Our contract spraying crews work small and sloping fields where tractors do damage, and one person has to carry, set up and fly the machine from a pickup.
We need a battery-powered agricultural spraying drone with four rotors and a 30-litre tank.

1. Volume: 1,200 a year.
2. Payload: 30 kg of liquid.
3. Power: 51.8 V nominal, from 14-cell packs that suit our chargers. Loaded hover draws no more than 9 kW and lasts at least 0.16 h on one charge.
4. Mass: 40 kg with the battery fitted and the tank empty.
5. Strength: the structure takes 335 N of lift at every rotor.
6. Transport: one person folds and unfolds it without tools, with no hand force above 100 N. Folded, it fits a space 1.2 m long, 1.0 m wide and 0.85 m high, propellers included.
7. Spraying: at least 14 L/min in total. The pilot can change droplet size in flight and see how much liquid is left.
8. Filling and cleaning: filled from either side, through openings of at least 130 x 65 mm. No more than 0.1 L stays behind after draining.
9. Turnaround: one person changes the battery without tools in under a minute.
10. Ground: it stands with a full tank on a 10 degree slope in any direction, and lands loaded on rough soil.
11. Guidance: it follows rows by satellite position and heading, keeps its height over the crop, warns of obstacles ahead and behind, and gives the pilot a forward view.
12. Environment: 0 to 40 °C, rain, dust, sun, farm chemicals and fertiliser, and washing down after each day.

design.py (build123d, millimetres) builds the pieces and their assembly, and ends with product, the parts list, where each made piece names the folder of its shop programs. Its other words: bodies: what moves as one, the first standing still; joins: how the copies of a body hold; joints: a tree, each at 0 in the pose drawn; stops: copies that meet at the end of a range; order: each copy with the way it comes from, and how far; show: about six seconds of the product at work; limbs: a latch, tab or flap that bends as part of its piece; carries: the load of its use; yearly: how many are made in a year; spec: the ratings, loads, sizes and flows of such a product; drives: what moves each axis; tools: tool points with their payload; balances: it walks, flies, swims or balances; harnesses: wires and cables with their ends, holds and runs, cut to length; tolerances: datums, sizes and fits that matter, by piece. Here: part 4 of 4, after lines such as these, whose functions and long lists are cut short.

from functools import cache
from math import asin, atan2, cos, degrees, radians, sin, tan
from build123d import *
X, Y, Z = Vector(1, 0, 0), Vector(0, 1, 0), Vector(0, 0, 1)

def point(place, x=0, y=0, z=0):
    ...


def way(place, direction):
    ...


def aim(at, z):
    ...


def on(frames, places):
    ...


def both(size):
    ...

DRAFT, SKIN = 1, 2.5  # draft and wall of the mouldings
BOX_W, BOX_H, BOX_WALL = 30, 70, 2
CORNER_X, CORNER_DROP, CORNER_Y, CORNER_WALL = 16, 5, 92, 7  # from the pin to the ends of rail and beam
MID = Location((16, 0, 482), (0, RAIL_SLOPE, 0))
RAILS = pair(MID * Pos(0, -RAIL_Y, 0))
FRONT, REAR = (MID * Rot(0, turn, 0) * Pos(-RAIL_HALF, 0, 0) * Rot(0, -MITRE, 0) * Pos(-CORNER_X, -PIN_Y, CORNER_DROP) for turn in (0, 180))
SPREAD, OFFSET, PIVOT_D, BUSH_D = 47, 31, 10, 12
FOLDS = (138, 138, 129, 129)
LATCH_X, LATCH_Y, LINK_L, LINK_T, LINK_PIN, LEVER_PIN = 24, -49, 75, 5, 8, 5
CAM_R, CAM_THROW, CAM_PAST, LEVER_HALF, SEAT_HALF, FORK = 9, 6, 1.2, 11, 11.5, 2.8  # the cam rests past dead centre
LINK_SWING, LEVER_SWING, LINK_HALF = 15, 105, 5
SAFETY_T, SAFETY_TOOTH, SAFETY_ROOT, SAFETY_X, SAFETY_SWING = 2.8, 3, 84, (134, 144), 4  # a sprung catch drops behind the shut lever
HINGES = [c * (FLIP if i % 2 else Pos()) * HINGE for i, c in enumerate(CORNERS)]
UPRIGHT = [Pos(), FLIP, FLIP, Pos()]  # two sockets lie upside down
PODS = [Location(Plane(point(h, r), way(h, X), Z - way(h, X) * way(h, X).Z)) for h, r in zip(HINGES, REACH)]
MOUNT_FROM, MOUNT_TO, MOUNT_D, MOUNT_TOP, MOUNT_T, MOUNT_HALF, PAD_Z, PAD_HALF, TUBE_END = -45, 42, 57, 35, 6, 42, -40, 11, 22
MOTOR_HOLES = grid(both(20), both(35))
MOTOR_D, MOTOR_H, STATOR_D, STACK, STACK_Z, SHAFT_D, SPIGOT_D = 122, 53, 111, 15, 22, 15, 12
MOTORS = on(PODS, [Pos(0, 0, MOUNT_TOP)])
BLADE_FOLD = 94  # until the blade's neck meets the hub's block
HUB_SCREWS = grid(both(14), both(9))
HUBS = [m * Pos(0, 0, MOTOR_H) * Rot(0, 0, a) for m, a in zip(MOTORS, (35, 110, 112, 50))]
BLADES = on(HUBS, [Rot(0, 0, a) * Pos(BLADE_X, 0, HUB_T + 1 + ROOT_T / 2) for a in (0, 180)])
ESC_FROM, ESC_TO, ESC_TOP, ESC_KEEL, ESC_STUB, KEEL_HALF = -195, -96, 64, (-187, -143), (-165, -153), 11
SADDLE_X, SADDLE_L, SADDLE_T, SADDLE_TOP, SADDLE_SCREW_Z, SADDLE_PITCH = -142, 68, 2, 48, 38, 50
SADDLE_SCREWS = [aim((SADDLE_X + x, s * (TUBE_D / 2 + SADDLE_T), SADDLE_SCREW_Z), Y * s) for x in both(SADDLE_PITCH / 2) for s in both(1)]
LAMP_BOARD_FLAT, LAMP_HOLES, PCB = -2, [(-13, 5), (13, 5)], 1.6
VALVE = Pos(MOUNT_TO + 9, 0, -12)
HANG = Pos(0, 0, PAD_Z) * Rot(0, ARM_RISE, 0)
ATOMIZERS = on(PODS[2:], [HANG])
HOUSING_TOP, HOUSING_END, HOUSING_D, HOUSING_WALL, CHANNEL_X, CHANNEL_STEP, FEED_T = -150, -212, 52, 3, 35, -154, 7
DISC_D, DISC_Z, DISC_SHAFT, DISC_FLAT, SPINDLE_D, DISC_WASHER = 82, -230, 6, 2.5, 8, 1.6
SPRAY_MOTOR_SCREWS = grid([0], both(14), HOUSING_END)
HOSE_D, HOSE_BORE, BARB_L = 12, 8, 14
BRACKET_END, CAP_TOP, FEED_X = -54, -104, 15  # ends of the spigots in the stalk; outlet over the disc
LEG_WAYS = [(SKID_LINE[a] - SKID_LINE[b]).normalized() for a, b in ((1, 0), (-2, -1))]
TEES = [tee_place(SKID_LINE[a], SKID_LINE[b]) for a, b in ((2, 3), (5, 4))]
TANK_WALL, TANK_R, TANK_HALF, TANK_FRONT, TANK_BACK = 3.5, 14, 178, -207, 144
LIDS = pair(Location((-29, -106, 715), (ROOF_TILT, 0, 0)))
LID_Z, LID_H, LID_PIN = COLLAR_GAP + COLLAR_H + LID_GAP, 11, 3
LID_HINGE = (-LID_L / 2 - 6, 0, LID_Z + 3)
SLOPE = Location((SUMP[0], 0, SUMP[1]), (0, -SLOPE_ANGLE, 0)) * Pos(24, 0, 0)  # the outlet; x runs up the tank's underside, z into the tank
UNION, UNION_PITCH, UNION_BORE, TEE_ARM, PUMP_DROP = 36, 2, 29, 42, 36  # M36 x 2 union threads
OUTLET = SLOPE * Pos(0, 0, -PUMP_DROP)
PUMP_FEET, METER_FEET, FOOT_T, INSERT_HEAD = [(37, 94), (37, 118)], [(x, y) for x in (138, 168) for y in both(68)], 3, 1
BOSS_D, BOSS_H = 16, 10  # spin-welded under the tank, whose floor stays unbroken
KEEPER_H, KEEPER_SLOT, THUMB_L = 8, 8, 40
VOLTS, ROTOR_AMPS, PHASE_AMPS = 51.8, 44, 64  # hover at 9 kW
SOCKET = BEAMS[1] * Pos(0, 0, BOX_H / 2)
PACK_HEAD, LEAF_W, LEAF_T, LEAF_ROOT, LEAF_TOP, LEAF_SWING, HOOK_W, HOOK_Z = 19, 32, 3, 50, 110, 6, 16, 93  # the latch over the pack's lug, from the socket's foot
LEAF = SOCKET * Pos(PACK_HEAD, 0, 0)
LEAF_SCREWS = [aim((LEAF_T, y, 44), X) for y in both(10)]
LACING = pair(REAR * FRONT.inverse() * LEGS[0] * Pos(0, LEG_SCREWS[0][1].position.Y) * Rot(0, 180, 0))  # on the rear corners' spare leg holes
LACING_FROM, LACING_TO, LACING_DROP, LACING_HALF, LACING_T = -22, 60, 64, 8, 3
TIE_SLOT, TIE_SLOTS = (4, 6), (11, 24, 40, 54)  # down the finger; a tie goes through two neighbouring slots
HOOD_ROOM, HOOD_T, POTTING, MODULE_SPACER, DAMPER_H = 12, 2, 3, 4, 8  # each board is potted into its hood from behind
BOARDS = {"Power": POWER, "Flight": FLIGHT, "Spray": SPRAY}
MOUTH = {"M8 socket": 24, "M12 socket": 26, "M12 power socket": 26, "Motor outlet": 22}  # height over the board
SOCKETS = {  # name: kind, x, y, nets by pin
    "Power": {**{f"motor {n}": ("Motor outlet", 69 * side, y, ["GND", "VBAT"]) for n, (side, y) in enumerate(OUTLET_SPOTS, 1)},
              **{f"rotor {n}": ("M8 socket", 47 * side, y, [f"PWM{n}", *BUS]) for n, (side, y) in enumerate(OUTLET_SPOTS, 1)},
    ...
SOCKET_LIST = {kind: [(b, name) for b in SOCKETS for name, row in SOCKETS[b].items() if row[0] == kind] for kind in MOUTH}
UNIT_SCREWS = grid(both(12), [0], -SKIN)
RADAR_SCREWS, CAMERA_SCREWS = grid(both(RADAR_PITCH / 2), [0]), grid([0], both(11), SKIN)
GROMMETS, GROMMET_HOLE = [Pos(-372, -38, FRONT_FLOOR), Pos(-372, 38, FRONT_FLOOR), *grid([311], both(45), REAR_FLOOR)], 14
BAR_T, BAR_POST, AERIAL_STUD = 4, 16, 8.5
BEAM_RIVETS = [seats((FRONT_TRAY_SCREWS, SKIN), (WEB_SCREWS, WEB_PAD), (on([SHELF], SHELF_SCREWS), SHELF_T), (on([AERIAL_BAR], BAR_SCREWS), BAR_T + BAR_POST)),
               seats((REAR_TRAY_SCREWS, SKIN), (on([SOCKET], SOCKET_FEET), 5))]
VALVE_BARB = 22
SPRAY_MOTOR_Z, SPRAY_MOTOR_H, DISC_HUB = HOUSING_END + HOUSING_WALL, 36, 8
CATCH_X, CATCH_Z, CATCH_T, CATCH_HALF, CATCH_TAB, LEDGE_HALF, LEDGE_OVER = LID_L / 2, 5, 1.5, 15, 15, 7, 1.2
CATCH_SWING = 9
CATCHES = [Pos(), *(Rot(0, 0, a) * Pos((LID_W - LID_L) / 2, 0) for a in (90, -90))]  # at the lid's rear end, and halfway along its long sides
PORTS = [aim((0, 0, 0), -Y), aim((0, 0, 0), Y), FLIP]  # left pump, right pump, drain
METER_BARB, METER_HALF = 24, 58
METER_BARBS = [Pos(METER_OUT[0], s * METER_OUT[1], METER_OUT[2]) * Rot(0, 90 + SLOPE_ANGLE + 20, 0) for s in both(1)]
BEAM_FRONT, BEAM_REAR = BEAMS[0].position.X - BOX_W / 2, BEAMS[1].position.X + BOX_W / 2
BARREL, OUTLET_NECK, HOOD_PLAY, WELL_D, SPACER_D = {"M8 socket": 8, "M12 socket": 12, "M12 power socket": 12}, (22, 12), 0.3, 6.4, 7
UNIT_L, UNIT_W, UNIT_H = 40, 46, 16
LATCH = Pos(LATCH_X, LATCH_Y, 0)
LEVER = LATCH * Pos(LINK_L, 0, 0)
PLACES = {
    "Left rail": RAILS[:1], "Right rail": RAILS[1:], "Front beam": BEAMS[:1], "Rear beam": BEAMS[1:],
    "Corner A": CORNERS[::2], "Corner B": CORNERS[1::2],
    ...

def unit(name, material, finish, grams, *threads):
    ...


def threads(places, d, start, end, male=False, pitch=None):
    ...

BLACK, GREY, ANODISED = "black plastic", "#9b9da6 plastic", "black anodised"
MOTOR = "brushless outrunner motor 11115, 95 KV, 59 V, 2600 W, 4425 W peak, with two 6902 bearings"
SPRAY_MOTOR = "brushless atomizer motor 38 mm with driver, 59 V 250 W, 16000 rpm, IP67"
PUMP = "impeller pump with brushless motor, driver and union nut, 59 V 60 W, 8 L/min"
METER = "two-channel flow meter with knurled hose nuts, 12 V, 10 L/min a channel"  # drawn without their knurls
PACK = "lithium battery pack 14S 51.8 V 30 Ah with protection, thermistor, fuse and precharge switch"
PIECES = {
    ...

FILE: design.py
    "Latch spacer": unit("nylon spacer sleeve 8.2 x 12 x 28.5", "PA6", BLACK, 2),
    "Power board spacer": unit("nylon spacer sleeve 3.2 x 7 x 8", "PA6", "white plastic", 0.3),
    "Module spacer": unit("nylon spacer sleeve 3.2 x 7 x 4", "PA6", "white plastic", 0.15),
    "Module potting": unit("polyurethane potting resin", "resin", BLACK, 18), "Power potting": unit("polyurethane potting resin, flame retardant", "resin", BLACK, 47),
    **{kind: unit(name, "brass", "nickel", grams, threads([Pos()], BARREL[kind], HOOD_ROOM, MOUTH[kind], True, 1)) for kind, name, grams in (
        ("M8 socket", "M8 panel socket with solder pins and O-ring, 60 V 4 A, IP67", 4), ("M12 socket", "M12 panel socket, 8 solder pins, with O-ring, 30 V 2 A, IP67", 9),
        ("M12 power socket", "M12 power panel socket, L-coded, with solder pins and O-ring, 63 V 16 A, IP67", 11))},
    **{f"M{d} socket nut": unit(f"panel nut M{d} x 1", "brass", "nickel", grams, threads([Pos()], d, 0, 2.5, pitch=1)) for d, grams in ((8, 0.8), (12, 1.7))},
    "Motor outlet": unit("sealed latching two-pole power socket, XT90 size, 60 V 90 A, IP67", "PA6-GF30 V0", BLACK, 12),
    "Breather": unit("pressure-equalising membrane plug M12 x 1, IP67", "PA6", BLACK, 1.5, threads([Pos()], 12, HOOD_ROOM, HOOD_ROOM + 7, True, 1)),
    "Damper": unit("anti-vibration mount 8 x 8, M3 stud and M3 nut", "rubber NR", "black rubber", 1.6, threads([Pos()], 3, 0, -8, True), threads([Pos()], 3, DAMPER_H, DAMPER_H - 3.2)),
    "Bar spacer": unit("aluminium spacer 4.3 x 10 x 16", "aluminium", "aluminium", 3),
    "Front arm tube": unit("carbon fibre tube 50 x 46, cut to 655 and drilled", "carbon fibre", "#202226 plastic", 303),
    "Rear arm tube": unit("carbon fibre tube 50 x 46, cut to 630 and drilled", "carbon fibre", "#202226 plastic", 291),
    "Motor stator": unit(MOTOR, "aluminium", ANODISED, 640, threads(MOTOR_HOLES, 5, 0, 8.5)),
    "Motor winding": unit(MOTOR, "copper", "copper", 250),
    "Motor rotor": unit(MOTOR, "aluminium", ANODISED, 470, threads(HUB_SCREWS, 4, MOTOR_H, MOTOR_H - 10)),
    "Bearing outer": unit(MOTOR, "bearing steel 100Cr6", "steel", 11), "Bearing inner": unit(MOTOR, "bearing steel 100Cr6", "steel", 6),
    "Speed controller": unit("potted speed controller 59 V 150 A with 12 V lamp output", "aluminium", ANODISED, 330, threads(SADDLE_SCREWS, 4, -SADDLE_T, -SADDLE_T - 9)),
    "Blade CW": unit("folding propeller blade 43 x 14 in, clockwise", "carbon-filled nylon", "#26282e plastic", 185),
    "Blade CCW": unit("folding propeller blade 43 x 14 in, anticlockwise", "carbon-filled nylon", "#26282e plastic", 185),
    "Blade washer": unit("PTFE friction washer 10.2 x 28 x 1", "PTFE", BLACK, 1.2),
    "Blade pad": unit("silicone washer 10.2 x 28 x 2, 60 Shore A", "silicone", "black rubber", 1.3),
    "Blade sleeve": unit("hardened and ground sleeve 6.2 x 10 x 22, stainless", "stainless steel 420", "stainless steel", 8.1),
    "Drip valve": unit("angle check valve for 8 mm hose, opens at 0.2 bar, FKM seat", "PVC", "white plastic", 7),  # drawn open, without its poppet
    "Drop hose": {**unit("silicone hose 12 x 8, 175 long", "silicone", "white plastic", 13), "tube": HOSE_D},
    "Pump hose": {**unit("silicone hose 12 x 8, 95 long", "silicone", "white plastic", 7), "tube": HOSE_D},
    "Hose clip": unit("ear hose clip 12 mm", "stainless steel 304", "#6f86d8 paint", 1),
    "Atomizer motor": unit(SPRAY_MOTOR, "aluminium", "aluminium", 170, threads(SPRAY_MOTOR_SCREWS, 3, HOUSING_WALL, HOUSING_WALL + 6.5)),
    "Atomizer driver": unit(SPRAY_MOTOR, "FR4", "green plastic", 20),
    "Atomizer shaft": unit(SPRAY_MOTOR, "stainless steel 316", "stainless steel", 65, threads([Pos()], 5, DISC_Z + 0.5, DISC_Z - 8, True)),
    "Shaft seal": unit("rotary shaft seal 8 x 14 x 3, FKM", "rubber FKM", "black rubber", 0.5),
    "Tank insert": {**unit("closed-end sealing rivet nut M4, stainless", "stainless steel 304", "stainless steel", 2, threads([Pos()], 4, INSERT_HEAD, -11.5)), "set": True},
    "Tank boss": unit("spin-weld boss, HDPE, with blind stainless M4 insert", "HDPE", "white plastic", 2.5, threads([Pos()], 4, BOSS_H, 1.5)),
    "Thumb screw": unit("knurled thumb screw M6 x 40, DIN 653, stainless, with locking patch", "stainless steel 304", "blackened steel", 25, threads([Pos()], 6, 0, -THUMB_L, True)),
    "Float seal": unit("compression grommet 10 x 23 for a float switch, FKM", "rubber FKM", "black rubber", 6),
    "Union gasket": unit("flat sealing washer 27 x 33 x 2, FKM", "rubber FKM", "black rubber", 1.5),
    "Vent valve": unit("two-way breather and relief valve, push-in, for a 6 mm hole", "silicone", "black rubber", 0.3),
    "Strainer": unit("strainer cartridge 29 x 64, 50 mesh stainless", "PP", "white plastic", 9),
    "Left pump": unit(PUMP, "PP-GF30", BLACK, 340), "Right pump": unit(PUMP, "PP-GF30", BLACK, 340), "Impeller": unit(PUMP, "PPS-GF40", "grey plastic", 110),
    "Union nut": unit(PUMP, "PP-GF30", BLACK, 14, threads([Pos()], UNION, TEE_ARM - 11, TEE_ARM + 1, pitch=UNION_PITCH)),
    "Flow meter": unit(METER, "PP-GF30", BLACK, 260), "Hose nut": unit(METER, "PP", "#4a62d8 plastic", 1.2),
    "Float switch": unit("float level switch M10, for fitting from outside", "PP", "white plastic", 15, threads([Pos()], 10, TANK_WALL, -10, True)),
    "Load cell": unit("button load cell 50 kg, IP67", "aluminium", ANODISED, 55),
    "Weighing box": unit("four-channel weighing junction box 12 V, CAN, IP67", "aluminium", ANODISED, 50),
    "Battery": unit(PACK, "PC-ABS V0", "#a9a6a0 plastic", 10140), "Battery strap": unit(PACK, "TPU", BLACK, 30), "Battery handle": unit(PACK, "PC-ABS", "#22c4f0 plastic", 30),
    "Battery socket": unit("blade battery connector 300 A, board mount", "PBT-GF30 V0", BLACK, 230, threads(on([SOCKET.inverse() * LEAF], LEAF_SCREWS), 4, -LEAF_T, -LEAF_T - 9)),
    "Radio": unit("control and video radio 12 V 4 W, IP67", "aluminium", ANODISED, 75, threads(UNIT_SCREWS, 4, SKIN, SKIN + 8)),
    "RTK receiver": unit("two-aerial RTK receiver 12 V 2 W, IP67", "aluminium", ANODISED, 65, threads(UNIT_SCREWS, 4, SKIN, SKIN + 8)),
    "Camera": unit("camera 1920 x 1080, 12 V 2 W, IP67", "aluminium", ANODISED, 60, threads(CAMERA_SCREWS, 4, -SKIN, -SKIN - 8)),
    "Radar": unit("24 GHz radar 12 V 2 W, CAN, IP67", "PBT-GF30", "#2a2c2e plastic", 130, threads(RADAR_SCREWS, 4, 0, 9)),
    "Grommet": unit("rubber grommet for a 14 mm hole, 14 x 10, 2.5 mm panel", "rubber EPDM", "black rubber", 1),
    "RTK aerial": unit("helical GNSS aerial with M6 stud", "ASA", BLACK, 28, threads([Pos()], 6, 0, -AERIAL_STUD, True)),
    "Whip aerial": unit("2.4 GHz whip aerial with M8 stud", "ASA", BLACK, 25, threads([Pos()], 8, 0, 11, True)),
}


def every(*names):
    return [f"{n}-{k + 1}" for n in names for k in range(len(PLACES[n]))]


def share(i, count, *names):
    """The copies that belong to the i-th of count like assemblies."""
    return [c for n in names for c in every(n)[i * len(PLACES[n]) // count:(i + 1) * len(PLACES[n]) // count]]


def place_of(copy):
    name, _, k = copy.rpartition("-")
    return PLACES[name][int(k) - 1]

def fit(names, local=Z, travel=60, **more):
    """A step for each copy, coming in along a direction of its own."""
    return [{"put": [c], "from": way(place_of(c), local), "travel": travel, **more} for c in names]


def put(names, direction, travel=60):
    return [{"put": names, "from": direction, "travel": travel}]


def group(name, first, *steps):
    return [{"group": name, "steps": [{"put": first}, *(s for part in steps for s in part)]}]


ARMS, SIDES = ["front left", "front right", "rear left", "rear right"], ["left", "right"]
CORNER_OF = ["Corner A-1", "Corner B-1", "Corner A-2", "Corner B-2"]
RAIL_OF, BEAM_OF = every("Left rail", "Right rail"), every("Front beam", "Rear beam")
TUBE_OF = every("Front arm tube", "Rear arm tube")
BLADE_OF = ["Blade CW-1", "Blade CW-2", *every("Blade CCW"), "Blade CW-3", "Blade CW-4"]
CLIP_OF = every("Left high clip", "Right high clip", "Left low clip", "Right low clip")
PUMP_OF = every("Left pump", "Right pump")
DROP_CLIPS, PUMP_CLIPS = [every("Hose clip")[i:4:2] for i in (0, 1)], [every("Hose clip")[i:i + 2] for i in (4, 6)]
RIVETS_OF = {"Left rail-1": share(0, 2, "Rail rivet nut", "Tank rivet nut"), "Right rail-1": share(1, 2, "Rail rivet nut", "Tank rivet nut"),
             "Front beam-1": every("Beam rivet nut")[:len(BEAM_RIVETS[0])] + share(0, 2, "Board rivet nut"),
             "Rear beam-1": every("Beam rivet nut")[len(BEAM_RIVETS[0]):] + share(1, 2, "Board rivet nut")}
SPIN = (-1, 1, 1, -1)
STOW = [round(stowed - degrees(atan2(*tuple(way(p.inverse() * h, X))[1::-1]))) for stowed, p, h in zip((101, 79, 74, 106), PODS, HUBS)]  # rotor angles for folding

BODIES, JOINTS, DRIVES, STOPS, JOINS, LIMBS = {"frame": ["Left rail-1"]}, [], [], [], [], []


def hinge(name, parent, place, **more):
    JOINTS.append({"name": name, "type": "hinge", "on": parent, "moves": name, "at": place.position, "axis": way(place, Z), **more})


def stowed(i):
    return {f"{ARMS[i]} rotor": STOW[i], f"{ARMS[i]} blade 1": BLADE_FOLD - 2, f"{ARMS[i]} blade 2": 2 - BLADE_FOLD}


for i, a in enumerate(ARMS):
    n, mine = i + 1, lambda *names: share(i, 4, *names)
    BODIES[f"{a} arm"] = [TUBE_OF[i], *mine("Arm socket", "Bush", "Socket screw", "Key screw", "Motor mount", "Mount screw", "Motor screw", "Motor stator", "Motor winding", "Bearing outer",
                                          "Safety catch", "Catch screw", "Mount key screw", "Speed controller", "Saddle", "Saddle screw", "Lamp cap", "Lamp screw", "Lamp board", "Lamp board screw")]
    BODIES[f"{a} link"], BODIES[f"{a} lever"] = mine("Latch link"), mine("Latch lever", "Lever pin")
    BODIES[f"{a} rotor"] = mine("Motor rotor", "Bearing inner", "Hub", "Hub plate", "Hub screw", "Blade sleeve", "Bolt washer", "Blade bolt", "Blade washer", "Blade pad")
    latch = [f"Latch lever-{n}", f"Arm socket-{n}"]
    hinge(f"{a} link", "frame", HINGES[i] * LATCH, range=[-LINK_SWING, 0], after={f"{a} lever": -LEVER_SWING}, holds_by=latch)
    hinge(f"{a} lever", f"{a} link", HINGES[i] * LEVER, range=[-LEVER_SWING, 0], after={f"{a} safety": SAFETY_SWING}, holds_by=mine("Safety catch", "Latch lever"))
    LIMBS.append({"name": f"{a} safety", "of": f"Safety catch-{n}", "box": [[SAFETY_ROOT, -60, 0], [SAFETY_X[1] + 15, -30, 20]],
                  "at": point(HINGES[i], SAFETY_ROOT, LATCH_Y, SEAT_HALF + SAFETY_T / 2), "axis": way(HINGES[i], -Y), "range": [0, SAFETY_SWING]})
    hinge(f"{a} arm", "frame", HINGES[i] * Pos(0, OFFSET), range=[0, FOLDS[i]], after={f"{a} lever": -LEVER_SWING, f"{a} link": -LINK_SWING, **stowed(i)}, holds_by=latch)
    hinge(f"{a} rotor", f"{a} arm", MOTORS[i])
    for k in (0, 1):
        BODIES[f"{a} blade {k + 1}"] = [BLADE_OF[2 * i + k]]
        hinge(f"{a} blade {k + 1}", f"{a} rotor", BLADES[2 * i + k], range=[-BLADE_FOLD, BLADE_FOLD], holds_by=[f"Blade washer-{4 * i + 2 * k + 2}", BLADE_OF[2 * i + k]])
    STOPS += [{"joint": f"{a} arm", "at": 0, "between": [f"Arm socket-{n}", f"Latch buffer-{n}"]}, {"joint": f"{a} arm", "at": FOLDS[i], "between": [TUBE_OF[i], f"Clip liner-{n}"]},
              {"joint": f"{a} lever", "at": 0, "between": latch}, {"joint": f"{a} link", "at": -LINK_SWING, "between": [f"Latch link-{n}", CORNER_OF[i]]}]
    DRIVES.append({"joint": f"{a} rotor", "by": mine("Motor stator", "Motor rotor"), "rated": 7, "peak": 10, "speed": 4900 * 6})
    JOINS += [*([b, f"Arm socket-{n}", "press"] for b in mine("Bush")), [f"Latch pin-{n}", CORNER_OF[i], "press"], [f"Lever pin-{n}", f"Latch lever-{n}", "press"],
              [TUBE_OF[i], f"Arm socket-{n}", "clamp"], [f"Motor mount-{n}", TUBE_OF[i], "clamp"], [f"Clip liner-{n}", CLIP_OF[i], "glue"], [f"Latch buffer-{n}", CORNER_OF[i], "glue"],
              *([pin, c, "press"] for pin in share(2 * (i % 2) + i // 2, 4, "Rail dowel") for c in (CORNER_OF[i], RAIL_OF[i % 2])),
              *([pin, c, "press"] for pin in share(2 * (i % 2) + i // 2, 4, "Beam dowel") for c in (CORNER_OF[i], BEAM_OF[i // 2])),
              *([half, f"Skid-{i // 2 + 1}", "clamp"] for half in mine("Tee cap", "Tee base"))]

for i, s in enumerate(SIDES):
    n, mine = i + 1, lambda *names: share(i, 2, *names)
    BODIES[f"rear {s} arm"] += mine("Drip valve", "Drop hose", "Stalk bracket", "Bracket screw", "Stalk", "Stalk screw", "Stalk end screw", "Atomizer cap", "Cap screw",
                                    "Atomizer housing", "Feed trough", "Atomizer motor", "Atomizer driver", "Atomizer screw", "Shaft seal") + DROP_CLIPS[i]
    BODIES[f"{s} disc"], BODIES[f"{s} impeller"], BODIES[f"{s} lid"] = mine("Atomizer shaft", "Disc", "Disc washer", "Disc nut"), mine("Impeller"), mine("Lid", "Vent valve")
    hinge(f"{s} disc", f"rear {s} arm", ATOMIZERS[i] * Pos(0, 0, SPRAY_MOTOR_Z))
    hinge(f"{s} impeller", "frame", OUTLET * PORTS[i] * Pos(0, 0, 85))
    hinge(f"{s} lid", "frame", LIDS[i] * aim(LID_HINGE, -Y), range=[0, 195], after={f"{s} lid catch {k}": CATCH_SWING for k in (1, 2, 3)}, holds_by=mine("Lid", "Lid collar"))
    for k, c in enumerate(CATCHES, 1):
        spans = zip(point(c, CATCH_X - 2, -CATCH_HALF - 1, 0), point(c, CATCH_X + CATCH_TAB + 3, CATCH_HALF + 1, LID_Z - 0.2))
        LIMBS.append({"name": f"{s} lid catch {k}", "of": f"Lid-{n}", "box": [list(corner) for corner in zip(*map(sorted, spans))],
                      "at": point(LIDS[i] * c, CATCH_X + CATCH_T / 2, 0, LID_Z), "axis": way(LIDS[i] * c, -Y), "range": [0, CATCH_SWING]})
    DRIVES += [{"joint": f"{s} disc", "by": mine("Atomizer motor", "Atomizer shaft"), "rated": 0.15, "peak": 0.3, "speed": 16000 * 6},
               {"joint": f"{s} impeller", "by": [PUMP_OF[i], f"Impeller-{n}"], "rated": 0.06, "peak": 0.1, "speed": 9000 * 6}]
    JOINS += [[*mine("Feed trough", "Atomizer housing"), "glue"], [*mine("Shaft seal", "Atomizer housing"), "press"], [*mine("Drop hose", "Drip valve"), "press"],
              [*mine("Drop hose", "Atomizer housing"), "press"], [f"Drip valve-{n}", f"Lamp cap-{n + 2}", "glue"],
              [*mine("Lid pin", "Lid collar"), "press"], [*mine("Vent valve", "Lid"), "snap"],
              [*mine("Lid seal", "Lid collar"), "press"],  # the foam ring is stretched round its step
              [f"Pump hose-{n}", PUMP_OF[i], "press"], [f"Pump hose-{n}", "Flow meter-1", "press"],
              *([c, f"Drop hose-{n}", "crimp"] for c in DROP_CLIPS[i]), *([c, f"Pump hose-{n}", "crimp"] for c in PUMP_CLIPS[i]), *([f, f"Skid-{n}", "glue"] for f in mine("Foot"))]

LIMBS.append({"name": "battery latch", "of": "Battery latch-1", "box": [[-1, -LEAF_W, LEAF_ROOT], [25, LEAF_W, LEAF_TOP + 1]], "at": point(LEAF, LEAF_T / 2, 0, LEAF_ROOT), "axis": Y, "range": [0, LEAF_SWING]})

JOINS += [*([c, "Tank-1", "crimp"] for c in every("Tank insert")), *([c, "Tank-1", "weld"] for c in every("Tank boss", "Tank shoe", "Tank keeper", "Outlet tee")), ["Float seal-1", "Tank-1", "press"],
          *([*seat, "rests"] for seat in zip(every("Tank shoe"), every("Load cell"))), ["Battery-1", "Battery latch-1", "snap"], ["Battery socket-1", "Power board-1", "solder"],
          *([c, tube, "crimp"] for tube, nuts in RIVETS_OF.items() for c in nuts), *([g, t, "snap"] for g, t in zip(every("Grommet"), ("Front tray-1", "Front tray-1", "Rear tray-1", "Rear tray-1")))]

SOCKET_OF = {key: copy for kind, rows in SOCKET_LIST.items() for key, copy in zip(rows, every(kind))}
NUT_OF = dict(zip(every("M8 socket", "M12 socket", "M12 power socket", "Breather"), every("M8 socket nut", "M12 socket nut")))
SHELL_OF = {"Power": every("Power hood", "Power potting", "Power board spacer"), **{b: share(i, 2, "Module hood", "Module potting", "Module spacer") for i, b in enumerate(("Flight", "Spray"))}}
JOINS += [*([copy, f"{b} board-1", "solder"] for (b, _), copy in SOCKET_OF.items()), *([c, "Power hood-1", "glue"] for c in every("Motor outlet")),
          *([resin, c, "glue"] for b, (shell, resin, *spacers) in SHELL_OF.items() for c in (shell, f"{b} board-1"))]


def module_steps(name, inside=()):
    shell, resin, *spacers = SHELL_OF[name]
    sockets = [copy for (b, _), copy in SOCKET_OF.items() if b == name]
    vent = group("vented hood", [shell], fit(["Breather-1"], -Z), fit([NUT_OF["Breather-1"]])) if name == "Flight" else []
    return vent + group(f"{name} module", [f"{name} board-1"], fit(sockets), inside, put(["@vented hood" if vent else shell], way(BOARDS[name], Z)),
                        fit([NUT_OF[c] for c in sockets if c in NUT_OF]), fit(spacers, -Z), [{"put": [resin], "in_place": "poured"}])


def frame_steps():
    steps = []
    for i, s in enumerate(SIDES):
        steps += group(f"{s} side", [f"{s.title()} rail-1"], fit(share(i, 2, "Rail rivet nut", "Tank rivet nut"), travel=12),
                       put([CORNER_OF[i]], way(MID, -X), 80), put([CORNER_OF[i + 2]], way(MID, X), 80), fit(share(i, 2, "Rail screw")),
                       put(CLIP_OF[i::2], Y * both(1)[i]), fit(share(i, 2, "Clip screw")), fit(every("Clip liner")[i::2], X),
                       fit([f"{s.title()} battery guide-1", f"{s.title()} pedestal-1", *share(i, 2, "Guide screw", "Pedestal screw"), f"Load cell-{i + 3}", *share(i, 2, "Rear cell screw")]))
    steps += group("front end", ["Front beam-1"], fit(RIVETS_OF["Front beam-1"], travel=12), put(["Cell shelf-1"], X),
                   fit([*every("Shelf screw"), "Load cell-1", "Load cell-2", *every("Front cell screw", "Weighing box", "Weighing box screw")]))
    steps += group("rear end", ["Rear beam-1"], fit(RIVETS_OF["Rear beam-1"], travel=12))
    steps += [{"put": ["@left side"]}, *put(["@front end"], Y, 80), *put(["@rear end"], Y, 80), *put(["@right side"], Y, 80), *fit(every("Beam screw"))]
    steps += fit(every("Rail dowel", "Beam dowel"))  # their holes are drilled and reamed now, with the frame square and its screws tight
    steps += module_steps("Power", put(["Battery socket-1"], -X)) + put(["@Power module"], X)
    return steps + fit(every("Battery socket screw", "Power board screw")) + put(["Battery latch-1"], X) + fit(every("Battery latch screw", "Lacing bar", "Lacing screw"))


def gear_steps():
    steps = []
    for i, s in enumerate(SIDES):
        ups = [Vector(-w.X, w.Y * both(1)[i], -w.Z) for w in LEG_WAYS]
        steps += group(f"{s} skid", [f"Skid-{i + 1}"], [{"put": [f], "along": f"Skid-{i + 1}"} for f in share(i, 2, "Foot")],
                       put([f"Front {s} leg socket-1"], ups[0], 70), put([f"Rear {s} leg socket-1"], ups[1], 70), fit(share(i, 2, "Leg bolt", "Leg nut")))
        steps += put([f"@{s} skid"], way(FRONT, -Z)) + fit(share(i, 2, "Leg screw"), travel=16)
    bases, caps = fit(every("Tee base"), -Z), fit(every("Tee cap"))
    tubes = [s for tube, tee in zip(every("Front cross tube", "Rear cross tube"), TEES) for s in put([tube], way(tee, Z), 20)]
    return steps + bases[:2] + caps[2:] + tubes + caps[:2] + bases[2:] + fit(every("Tee screw", "Tee bolt", "Tee nut"))


def tray_steps():
    screws = every("Unit screw")
    flight = [*module_steps("Flight"), *fit(every("Damper")), *put(["@Flight module"], -X), *fit(every("Damper screw"))]
    front = group("front tray", ["Front tray-1"], fit([*share(0, 2, "Grommet"), "Radio-1", "RTK receiver-1"]), fit(screws[:4]),
                  put(["Radar angle-1"], -Z), fit(["Radar-1", *share(0, 2, "Radar screw")], travel=25), put(["Camera-1"], -Z), fit(screws[4:8]), fit(every("Whip aerial"), -Z), fit(every("Aerial nut")))
    rear = group("rear tray", ["Rear tray-1"], put(["Radar angle-2"], -Z), fit([*share(1, 2, "Grommet"), "Radar-2", *share(1, 2, "Radar screw"), "Radar-3", *screws[8:]]),
                 put(["@Spray module"], Z), fit(every("Module screw")))
    bar = group("aerials", every("Aerial bar"), fit(every("RTK aerial", "Jam nut"), travel=20))
    return [*flight, *front, *put(["@front tray"], -X, 200), *module_steps("Spray"), *rear, *put(["@rear tray"], X, 200), *fit(every("Tray screw", "Bar spacer"), travel=30),
            *bar, *put(["@aerials"], Z), *fit(every("Bar screw"))]


def arm_steps(i):
    n, mine, out = i + 1, lambda *names: share(i, 4, *names), way(HINGES[i], X)
    valve = group(f"valve {n}", [f"Drip valve-{n - 2}"], fit([f"Drop hose-{n - 2}"], -Z, 20), [{"put": [c], "along": f"Drop hose-{n - 2}"} for c in DROP_CLIPS[i - 2][::-1]]) if i > 1 else []
    lamp = group(f"lamp {n}", mine("Lamp cap"), fit(mine("Lamp board"), -Z), fit(mine("Lamp board screw")), put([f"@valve {n}"], -out) if valve else [])
    arm = group(f"arm {n}", [TUBE_OF[i]], put(mine("Arm socket"), -out, 100), fit(mine("Bush", "Key screw", "Socket screw")), put(mine("Motor mount"), out, 100), fit(mine("Mount key screw", "Mount screw")),
                put(mine("Motor stator", "Motor winding", "Motor rotor", "Bearing outer", "Bearing inner"), way(PODS[i], Z)), fit(mine("Motor screw", "Speed controller")),
                fit(mine("Saddle"), -Z, 90), fit(mine("Saddle screw")), put([f"@lamp {n}"], out), fit(mine("Lamp screw")))
    latch = group(f"latch {n}", mine("Latch link"), fit(mine("Latch lever"), X), fit(mine("Lever pin")))
    return [*valve, *lamp, *arm, *fit(mine("Latch buffer"), travel=10), *put([f"@arm {n}"], Y * both(1)[i % 2], 80), *fit(mine("Pivot pin"), travel=100), *fit(mine("Pivot washer", "Pivot nut"), travel=20),
            *latch, *put([f"@latch {n}"], way(HINGES[i], Vector(1, -1, 0).normalized()), 40), *put(mine("Latch spacer"), way(HINGES[i], -Y), 20), *fit(mine("Latch pin"), travel=85),
            *fit(mine("Safety catch", "Catch screw"), travel=30)]


def atomizer_steps(i):
    n, mine, down = i + 1, lambda *names: share(i, 2, *names), way(ATOMIZERS[i], -Z)
    body = group(f"atomizer {n}", mine("Atomizer housing"), fit(mine("Feed trough", "Shaft seal"), -Z), put(mine("Atomizer motor", "Atomizer driver", "Atomizer shaft"), -down, 100),
                 fit(mine("Atomizer screw")), fit(mine("Disc washer", "Disc"), -Z), fit(mine("Disc nut", "Atomizer cap", "Cap screw", "Stalk", "Stalk end screw")))
    return [*fit(mine("Stalk bracket"), Y), *fit(mine("Bracket screw"), travel=20), *body, *put([f"@atomizer {n}"], down), *fit(mine("Stalk screw"))]


def tank_steps():
    down, steps = way(SLOPE, -Z), []
    hoses = [step for h, clips in zip(every("Pump hose"), PUMP_CLIPS)  # each hose is bent and pushed onto both barbs, with its clips on it
             for step in ({"put": [h], "in_place": "threaded"}, *({"put": [c], "along": h} for c in clips))]
    for i in (0, 1):
        steps += put([PUMP_OF[i], *share(i, 2, "Impeller", "Union nut")], Y * both(1)[i])
    tank = group("tank", ["Tank-1"], fit(every("Tank insert", "Tank boss", "Tank keeper")), fit(every("Tank shoe", "Outlet tee", "Strainer"), -Z, 70), put(["@float"], down),
                 fit(every("Union gasket", "Drain cap")), steps, put(every("Flow meter", "Hose nut"), down), fit(every("Insert screw")), hoses,
                 fit(every("Collar gasket", "Lid collar", "Collar screw", "Lid seal", "Lid", "Vent valve")), fit(every("Lid pin"), travel=65))
    level = group("float", ["Float switch-1"], fit(["Float seal-1"], -Z), fit(["Float nut-1"]))
    return level + tank + put(["@tank"], Z, 400) + fit(every("Thumb screw"))


def propeller_steps(i):
    mine = lambda *names: share(i, 4, *names)
    return fit([*mine("Hub", "Blade sleeve"), *mine("Blade washer")[::2], *BLADE_OF[2 * i:2 * i + 2], *mine("Blade washer")[1::2], *mine("Blade pad", "Hub plate", "Hub screw", "Bolt washer", "Blade bolt")])


ORDER = [*frame_steps(), *gear_steps(), *(s for i in range(4) for s in arm_steps(i)), *tray_steps(), *atomizer_steps(0), *atomizer_steps(1), *tank_steps(),
         *put(["Front cover-1"], Z, 200), *put(["Rear cover-1"], Z, 150), *fit(every("Cover screw"), travel=170),
         *(s for i in range(4) for s in propeller_steps(i)), *put(every("Battery", "Battery strap", "Battery handle"), Z, 350)]

SHOW = [{"light": True, "seconds": 0.3},
        {"move": {**{f"{a} rotor": STOW[i] + 1440 * SPIN[i] for i, a in enumerate(ARMS)}, **{f"{s} {j}": 2880 for s in SIDES for j in ("disc", "impeller")}}, "seconds": 3.5},
        {"move": {**{j: v for i in range(4) for j, v in stowed(i).items() if "blade" in j}, **{f"{a} safety": SAFETY_SWING for a in ARMS}}, "seconds": 0.6},
        {"move": {f"{a} lever": -LEVER_SWING for a in ARMS}, "seconds": 0.4},
        {"move": {f"{a} {joint}": to for a in ARMS for joint, to in (("link", -LINK_SWING), ("safety", 0))}, "seconds": 0.3},
        {"move": {f"{a} arm": f for a, f in zip(ARMS[2:], FOLDS[2:])}, "seconds": 1.2},
        {"move": {f"{a} arm": f for a, f in zip(ARMS[:2], FOLDS)}, "seconds": 1.2}]


# ---------------------------------------------------------------- wiring
# VBAT 51.8 V, 175 A at 9 kW: pack (fuse, precharge switch) - battery socket - power module's outlets - arm harnesses - speed controllers - phase leads - motors.
# VSPRAY 51.8 V, 12 A, fused 15 A: power module - spray feed - spray module; from there fused 7 A to each atomizer's driver and 3 A to each pump's driver, each with its PWM wire.
# +12V_FC, 0.6 of 1 A, from its own converter: flight feed, in the right rail - flight module - radio and RTK receiver.
# +12V, 0.95 of 1 A, from the second converter: terrain radar; trunk, in the left rail - flight module - camera, front radar, weighing box (and on to the load cells);
#   spray bus - spray module - rear radar, flow meter and float. Every unit has its own resettable fuse, and the flight processor runs from either rail, through diodes.
# Each speed controller gives 12 V to its lamp. The flight module commands each rotor by PWM; the CAN bus runs at 250 kbit/s, which bears the arms' stubs.
# A command from the handset stops the rotors; the pack's switch cuts every rail.
HARNESSES = []
COLOURS = ["red", "black", "white", "blue", "yellow", "green", "grey", "brown"]


def lead(copy, at, out, by="lead", row=None, **more):
    """An end on a bought unit, given in the unit's coordinates."""
    place = place_of(copy)
    return {"on": copy, "by": by, "at": point(place, *at), "out": way(place, out), **({"row": way(place, row)} if row else {}), **more}


def plug(module, name, **more):
    """An end on a module's socket."""
    kind, _, _, nets = SOCKETS[module][name]
    by = kind.replace("socket", str(len(nets))) if kind in BARREL else "XT90"
    return lead(SOCKET_OF[module, name], (0, 0, MOUTH[kind]), Z, by, Y if kind in BARREL else X, keyed=f"label {name}", **more)


def nets_of(module, name):
    return [net for net in SOCKETS[module][name][3] if net]


def laced(side, bridge, d):
    """A tie on a bridge of a lacing bar, for a bundle of that diameter."""
    return {"tie": f"Lacing bar-{side + 1}", "at": point(LACING[side], LACING_TO + d / 2 + 0.2, 0, -sum(TIE_SLOTS[bridge:bridge + 2]) / 2), "along": Y}


def cable(kind, d, nets, amps, start="a", end="b"):
    return {"kind": kind, "d": d, "from": start, "to": end, "cores": [[net, str(k + 1), str(k + 1), COLOURS[k], amps if k < 2 else 0.02] for k, net in enumerate(nets)]}


def link(name, a, b, via, after="@tank", holds=None, cover=None, **content):
    """A harness of one run."""
    run = ["a", *via, "b"]
    HARNESSES.append({"name": name, "after": after, "ends": {"a": a, "b": b}, "holds": holds or {}, "runs": [{"via": run, "cover": cover} if cover else run], **content})


def beside(side, *spots):
    """Points of the left side, or their images on the right."""
    return [[x, y * (1 - 2 * side), z] for x, y, z in spots]


def taped(copy, at, along):
    return {"by": "tape", "on": copy, "at": at, "along": along}


def rail_slots(side, rise):
    """A run through a rail is bedded in silicone in the slots of both corners."""
    spots = beside(side, *(point(corner, CORNER_X - 3, 41.2, -12 + s * rise) for corner, s in ((FRONT, 1), (REAR, -1))))
    return {name: {"by": "glue", "on": corner, "at": at, "along": X} for name, corner, at in zip(("front", "rear"), CORNER_OF[side::2], spots)}


def along_arm(i, y, z):
    return [point(HINGES[i] * UPRIGHT[i], x, y, z) for x in (400, 200, 80, 36)]


for i, a in enumerate(ARMS):
    n, side, esc, rear = i + 1, i % 2, f"Speed controller-{i + 1}", i > 1
    inboard = [620, *along_arm(i, 0, 8), *beside(side, (298, -180, 442), (312, -150, 444), (348, -148, 450))] if rear else \
        [562, *along_arm(i, 0, 0), *beside(side, (-272, -188, 520), (-254, -166, 515)), "front", 484, "rear", 138, *beside(side, (296, -162, 452), (322, -152, 460), (350, -150, 464))]
    tie = laced(side, i // 2, 13)
    HARNESSES.append({"name": f"{a} arm", "after": f"@arm {n}",
                      "ends": {"esc": lead(esc, (ESC_STUB[0], 0, 8), -X, row=Y, pitch=7), "sig": lead(esc, (ESC_STUB[0], 0, 16), -X), "power": plug("Power", f"motor {n}"), "control": plug("Power", f"rotor {n}")},
                      "holds": {"join": {"at": point(PODS[i], ESC_STUB[0] - 50, 0, 9), "along": way(PODS[i], -X)}, "tie": tie, **({} if rear else rail_slots(side, -6))},
                      "runs": [["esc", 52, "join"], ["sig", 51, "join"], {"via": ["join", *inboard, "tie"], "cover": "braid"}, ["tie", 84, "power"], ["tie", 104, "control"]],
                      "wires": [["GND", "power.1", "esc.1", "AWG8 silicone black", ROTOR_AMPS], ["VBAT", "power.2", "esc.2", "AWG8 silicone red", ROTOR_AMPS]],
                      "cables": [cable("4x0.14 screened cable", 3.6, nets_of("Power", f"rotor {n}"), 0.02, "control", "sig")]})
    link(f"{a} phases", lead(f"Motor stator-{n}", (-61, 0, 9), -X, row=Y, pitch=7), lead(esc, (ESC_TO, 0, MOUNT_TOP + 9), X, "solder", Y, pitch=7), [34], esc,
         wires=[[phase, f"a.{k}", f"b.{k}", "AWG8 silicone black", PHASE_AMPS] for k, phase in enumerate("UVW", 1)])
    link(f"{a} lamp", lead(esc, (ESC_STUB[1], 0, 15), X, row=Y, pitch=2), {"board": f"Lamp board-{n}", "ref": "J1", "out": way(PODS[i], -X)}, [243], esc, cover="twisted",
         wires=[[net, f"a.{k + 1}", f"b.{k + 1}", f"AWG24 silicone {COLOURS[k]}", 0.04] for k, net in enumerate(("+12V", "GND"))])

for i, s in enumerate(SIDES):
    n, arm = i + 1, i + 2
    link(f"{s} atomizer", lead(f"Atomizer driver-{n}", (0, 0, SPRAY_MOTOR_Z + SPRAY_MOTOR_H + PCB), Z, row=X, pitch=2.2), plug("Spray", f"atomizer {n}", fitted_in_place=True),
         [1000, *(point(ATOMIZERS[i], z=z) for z in (-130, -60, 0)), point(PODS[arm], -14, 11, -12), point(PODS[arm], -150, 13, -9), *along_arm(arm, 12, -4),
          *beside(i, (298, -180, 428), (314, -148, 428), (350, -146, 434)), "tie", 128, *beside(i, (376, -60, 444), (376, -36, 448))], holds={"tie": laced(i, 2, 6)}, cover="sleeve",
         wires=[[net, f"a.{k + 1}", f"b.{k + 1}", f"AWG18 silicone {colour}", amps] for k, (net, colour, amps) in enumerate(((f"VDISC{n}", "red", 4.8), (f"DISC{n}", "white", 0.02), ("GND", "black", 4.8)))])
    # the hoses cross behind the battery, which gives them their slack for folding
    link(f"{s} hose", lead(f"Drip valve-{n}", (-VALVE_BARB, 0, 0), -X, "fitting", after=f"Drip valve-{n}"),
         lead("Flow meter-1", point(METER_BARBS[1 - i], z=METER_BARB), way(METER_BARBS[1 - i], Z), "fitting"),
         [1190, point(PODS[arm], -20, -6, -10), point(PODS[arm], -150, -5, -12), *along_arm(arm, -3, -10),
          *beside(i, (306, -170, 426), (324, -119, 420), (354, -30, 400 + 13 * i), (352, 35, 394 + 10 * i), (316, 88, 386), (270, 122, 377), (240, 133, 375), (190, 134, 378))],
         cables=[{"kind": "white silicone hose", "colour": "white", "d": HOSE_D, "from": "a", "to": "b"}])
    loop = [[(30, -60, 245), (70, 60, 290)], [(60, 150, 305)]][i]
    link(f"{s} pump", lead(PUMP_OF[i], (26, 125 * (2 * i - 1), 0), X, "M8 3", keyed=f"label {s}"), plug("Spray", f"pump {n}"),
         [(575, 350)[i], *loop, (150, 130 + 6 * i, 340), (244, 127 + 6 * i, 350), "t", (200, 140)[i], *[[(330, 66, 385), (352, 54, 415), (354, 10, 436), (342, -20, 432)], [(322, 76, 382), (335, 64, 412), (335, 44, 432)]][i]], holds={"t": taped("Rear tray-1", (288, 78 + 8 * i, 375), (0.95, -0.3, 0))},
         cables=[cable("3x0.34 cable", 5, [f"VPUMP{n}", "GND", f"PUMP{n}"], 1.2)])
    link(f"{s} front cell", lead(f"Load cell-{n}", (15.5, 0, 10), X), lead("Weighing box-1", (5, 18 * (2 * i - 1), 5), Y * (2 * i - 1)), [54], "@right side",
         cables=[cable("4x0.08 screened cable", 2.8, ["E+", "E-", "S+", "S-"], 0.02)])
    tapes = {f"t{k}": taped(f"{s.title()} rail-1", point(RAILS[i], x, 7 - 14 * i, BOX_H / 2 + 1.6), way(MID, -X)) for k, x in enumerate((10, -90, -170))}
    link(f"{s} rear cell", lead(f"Load cell-{n + 2}", (-15.5, 0, 10), -X), lead("Weighing box-1", (-7, 18 * (2 * i - 1), 4), Y * (2 * i - 1)),
         [70, "t0", 101, "t1", 81, "t2", 205, *beside(i, (-185, -160, 562), (-208, -125, 556), (-208, -60, 554))], "@right side", tapes, cables=[cable("4x0.08 screened cable", 2.8, ["E+", "E-", "S+", "S-"], 0.02)])
    link(f"{s} RTK aerial", lead(f"RTK aerial-{n}", (-12, 0, 8), -X), lead("RTK receiver-1", (8, 24 * i - 12, UNIT_H), Z, "SMA"), [(265, 125)[i], *beside(i, (-292, -120, 596)), (-284, 40 + 55 * i, 570)],
         cables=[{"kind": "coax", "d": 2.5, "from": "a", "to": "b"}])
    link(f"{s} whip", lead(f"Whip aerial-{n}", (0, 0, 11), Z), lead("Radio-1", (-8, 24 * i - 12, UNIT_H), Z, "SMA"), [[100, (-275, -75, 552)], [250, (-270, 66, 552), (-292, 40, 580), (-304, -40, 580), (-300, -66, 556)]][i],
         cables=[{"kind": "coax", "d": 2.5, "from": "a", "to": "b"}])

for side, (name, kind, d, amps, angled, nose) in enumerate((("trunk", "8x0.22 twisted-pair cable", 5.4, 0.5, {"exit": -Y}, [95, (-290, -60, 556)]),
                                                            ("flight feed", "2x0.34 cable", 4, 0.6, {}, [170, (-338, 30, 532), (-316, 40, 558), (-276, 58, 560)]))):
    outward = Y * both(1)[side]
    link(name, plug("Flight", name, **angled), plug("Power", name, exit=outward, fitted_in_place=True),
         [*nose, "t", 110, *beside(side, (-260, -122, 546), (-252, -155, 540)), "front", 484, "rear", 84, *beside(side, (284, -156, 459)), "cheek", 108], "Bar screw-2",
         {"t": taped("Front beam-1", Vector(BEAM_FRONT - d / 2 - 0.2, 0, 543) + outward * 88, outward), "cheek": taped(CORNER_OF[side + 2], *beside(side, (316, -128, 468.8 - d / 2), (0.6, 0.8, 0.07))),
          **rail_slots(side, 10)}, cables=[cable(kind, d, nets_of("Power", name), amps)])
link("spray feed", plug("Power", "spray feed"), plug("Spray", "spray feed"), [50], wires=[["VSPRAY", "a.1", "b.1", "AWG14 silicone red", 12], ["GND", "a.3", "b.3", "AWG14 silicone black", 12]])
link("spray bus", plug("Power", "spray bus", exit=Y), plug("Spray", "spray bus"), [60], cables=[cable("4x0.14 twisted-pair cable", 3.6, nets_of("Spray", "spray bus"), 0.25)])
for module, name, end, via, amps in (
        ("Flight", "radio", lead("Radio-1", (-UNIT_L / 2, 14, 9), -X), [145, (-345, -64, 520), (-364, -30, 548)], 0.35),
        ("Flight", "RTK receiver", lead("RTK receiver-1", (-UNIT_L / 2, -14, 9), -X), [140, (-340, 66, 520), (-358, 48, 536), (-352, 20, 522)], 0.2),
        ("Flight", "front radar", lead("Radar-1", (34.3, -10, 12), X), [185, (-390, -64, 448), (-374, -50, 462), *(point(GROMMETS[0], z=z) for z in (0, 14)), (-352, -20, 520)], 0.2),
        ("Flight", "weighing box", lead("Weighing box-1", (-7, -18, 11), -Y), [225, (-214, -38, 565), (-235, -42, 574), (-300, -40, 572), (-342, -36, 545)], 0.05),
        ("Flight", "camera", lead("Camera-1", (8, -17, -23), -Y), [135, *(point(GROMMETS[1], z=z) for z in (0, 14)), (-362, 10, 520)], 0.2),
        ("Spray", "rear radar", lead("Radar-2", (-34.3, 0, 12), -X), [280, (398, -58, 312), (330, -48, 320), *(point(GROMMETS[2], z=z) for z in (0, 20)), (322, -40, 400), (322, -28, 432)], 0.2),
        ("Power", "terrain radar", lead("Radar-3", (10, -33.3, 12), -Y), [225, (335, 58, 326), (316, 54, 322), *(point(GROMMETS[3], z=z) for z in (0, 20)), (324, 42, 400), (345, 36, 418), (364, 32, 432)], 0.2)):
    nets = nets_of(module, name)
    link(name, end, plug(module, name, fitted_in_place=True), via, "Bar screw-2", cables=[cable(f"{len(nets)}x0.14 twisted-pair cable", 2.2 + 0.3 * len(nets), nets, amps)])
HARNESSES.append({"name": "meter and float", "after": "@tank",
                  "ends": {"board": plug("Spray", "meter"), "meter": lead("Flow meter-1", (153, -METER_HALF, -22), -Y, "M8 4"), "float": lead("Float switch-1", (0, 0, -10), -Z, "M5 3")},
                  "holds": {"fork": {"at": (124, -122, 358), "along": (0.95, -0.3, 0)}},
                  "runs": [{"via": via, "cover": "sleeve"} for via in (["meter", 65, "fork"], ["float", 190, (40, -40, 318), (80, -105, 340), "fork"], ["fork", 350, (160, -126, 358), (244, -125, 362), (288, -80, 378), (326, -68, 386), (340, -56, 420), (338, -32, 440), "board"])],
                  "wires": [[net, f"board.{pin}", to, f"AWG26 silicone {colour}", 0.05] for net, pin, to, colour in
                            (("VMETER", 1, "meter.1", "red"), ("GND", 2, "meter.2", "black"), ("FLOW1", 3, "meter.3", "white"), ("FLOW2", 4, "meter.4", "blue"), ("LEVEL", 5, "float.1", "yellow"), ("GND", 6, "float.2", "black"))]})
product = {
    "name": "Four-rotor crop sprayer, 30 L", "yearly": 1200,
    "pieces": PIECES, "bodies": BODIES, "joins": JOINS, "joints": JOINTS, "stops": STOPS, "limbs": LIMBS, "drives": DRIVES,
    "harnesses": HARNESSES, "order": ORDER, "show": SHOW, "balances": True,
    "tools": [{"on": "Tank-1", "at": [-35, 0, 560], "payload_kg": 30}],
    "carries": [{"on": ["Tank-1"], "newtons": 300}],
    "tolerances": {"together": [[c, b] for c, side_rail in (("Corner A", "Left rail"), ("Corner B", "Right rail")) for b in (side_rail, "Front beam", "Rear beam")]},
    "spec": {"grams": 40000, "size": [None, None, 752], "volts": 51.8, "watts": 9000, "run_hours": 0.16,
             "loads": [{"on": f"Motor mount-{i + 1}", "newtons": 335, "way": way(pod, Z), "at": point(pod, z=MOUNT_TOP)} for i, pod in enumerate(PODS)] + [{"in": "Tank-1", "bar": 0.05}],
             "flows": [*({"of": "water", "bar": 1, "in": point(SLOPE, z=10), "out": point(SLOPE * barb, z=METER_BARB - 2), "bore": 5} for barb in METER_BARBS),
                       *({"of": "water", "bar": 1, "in": point(pod * VALVE, 2 - VALVE_BARB), "out": point(pod * HANG, FEED_X, 0, HOUSING_END - FEED_T + 1), "bore": 5} for pod in PODS[2:])]},
}
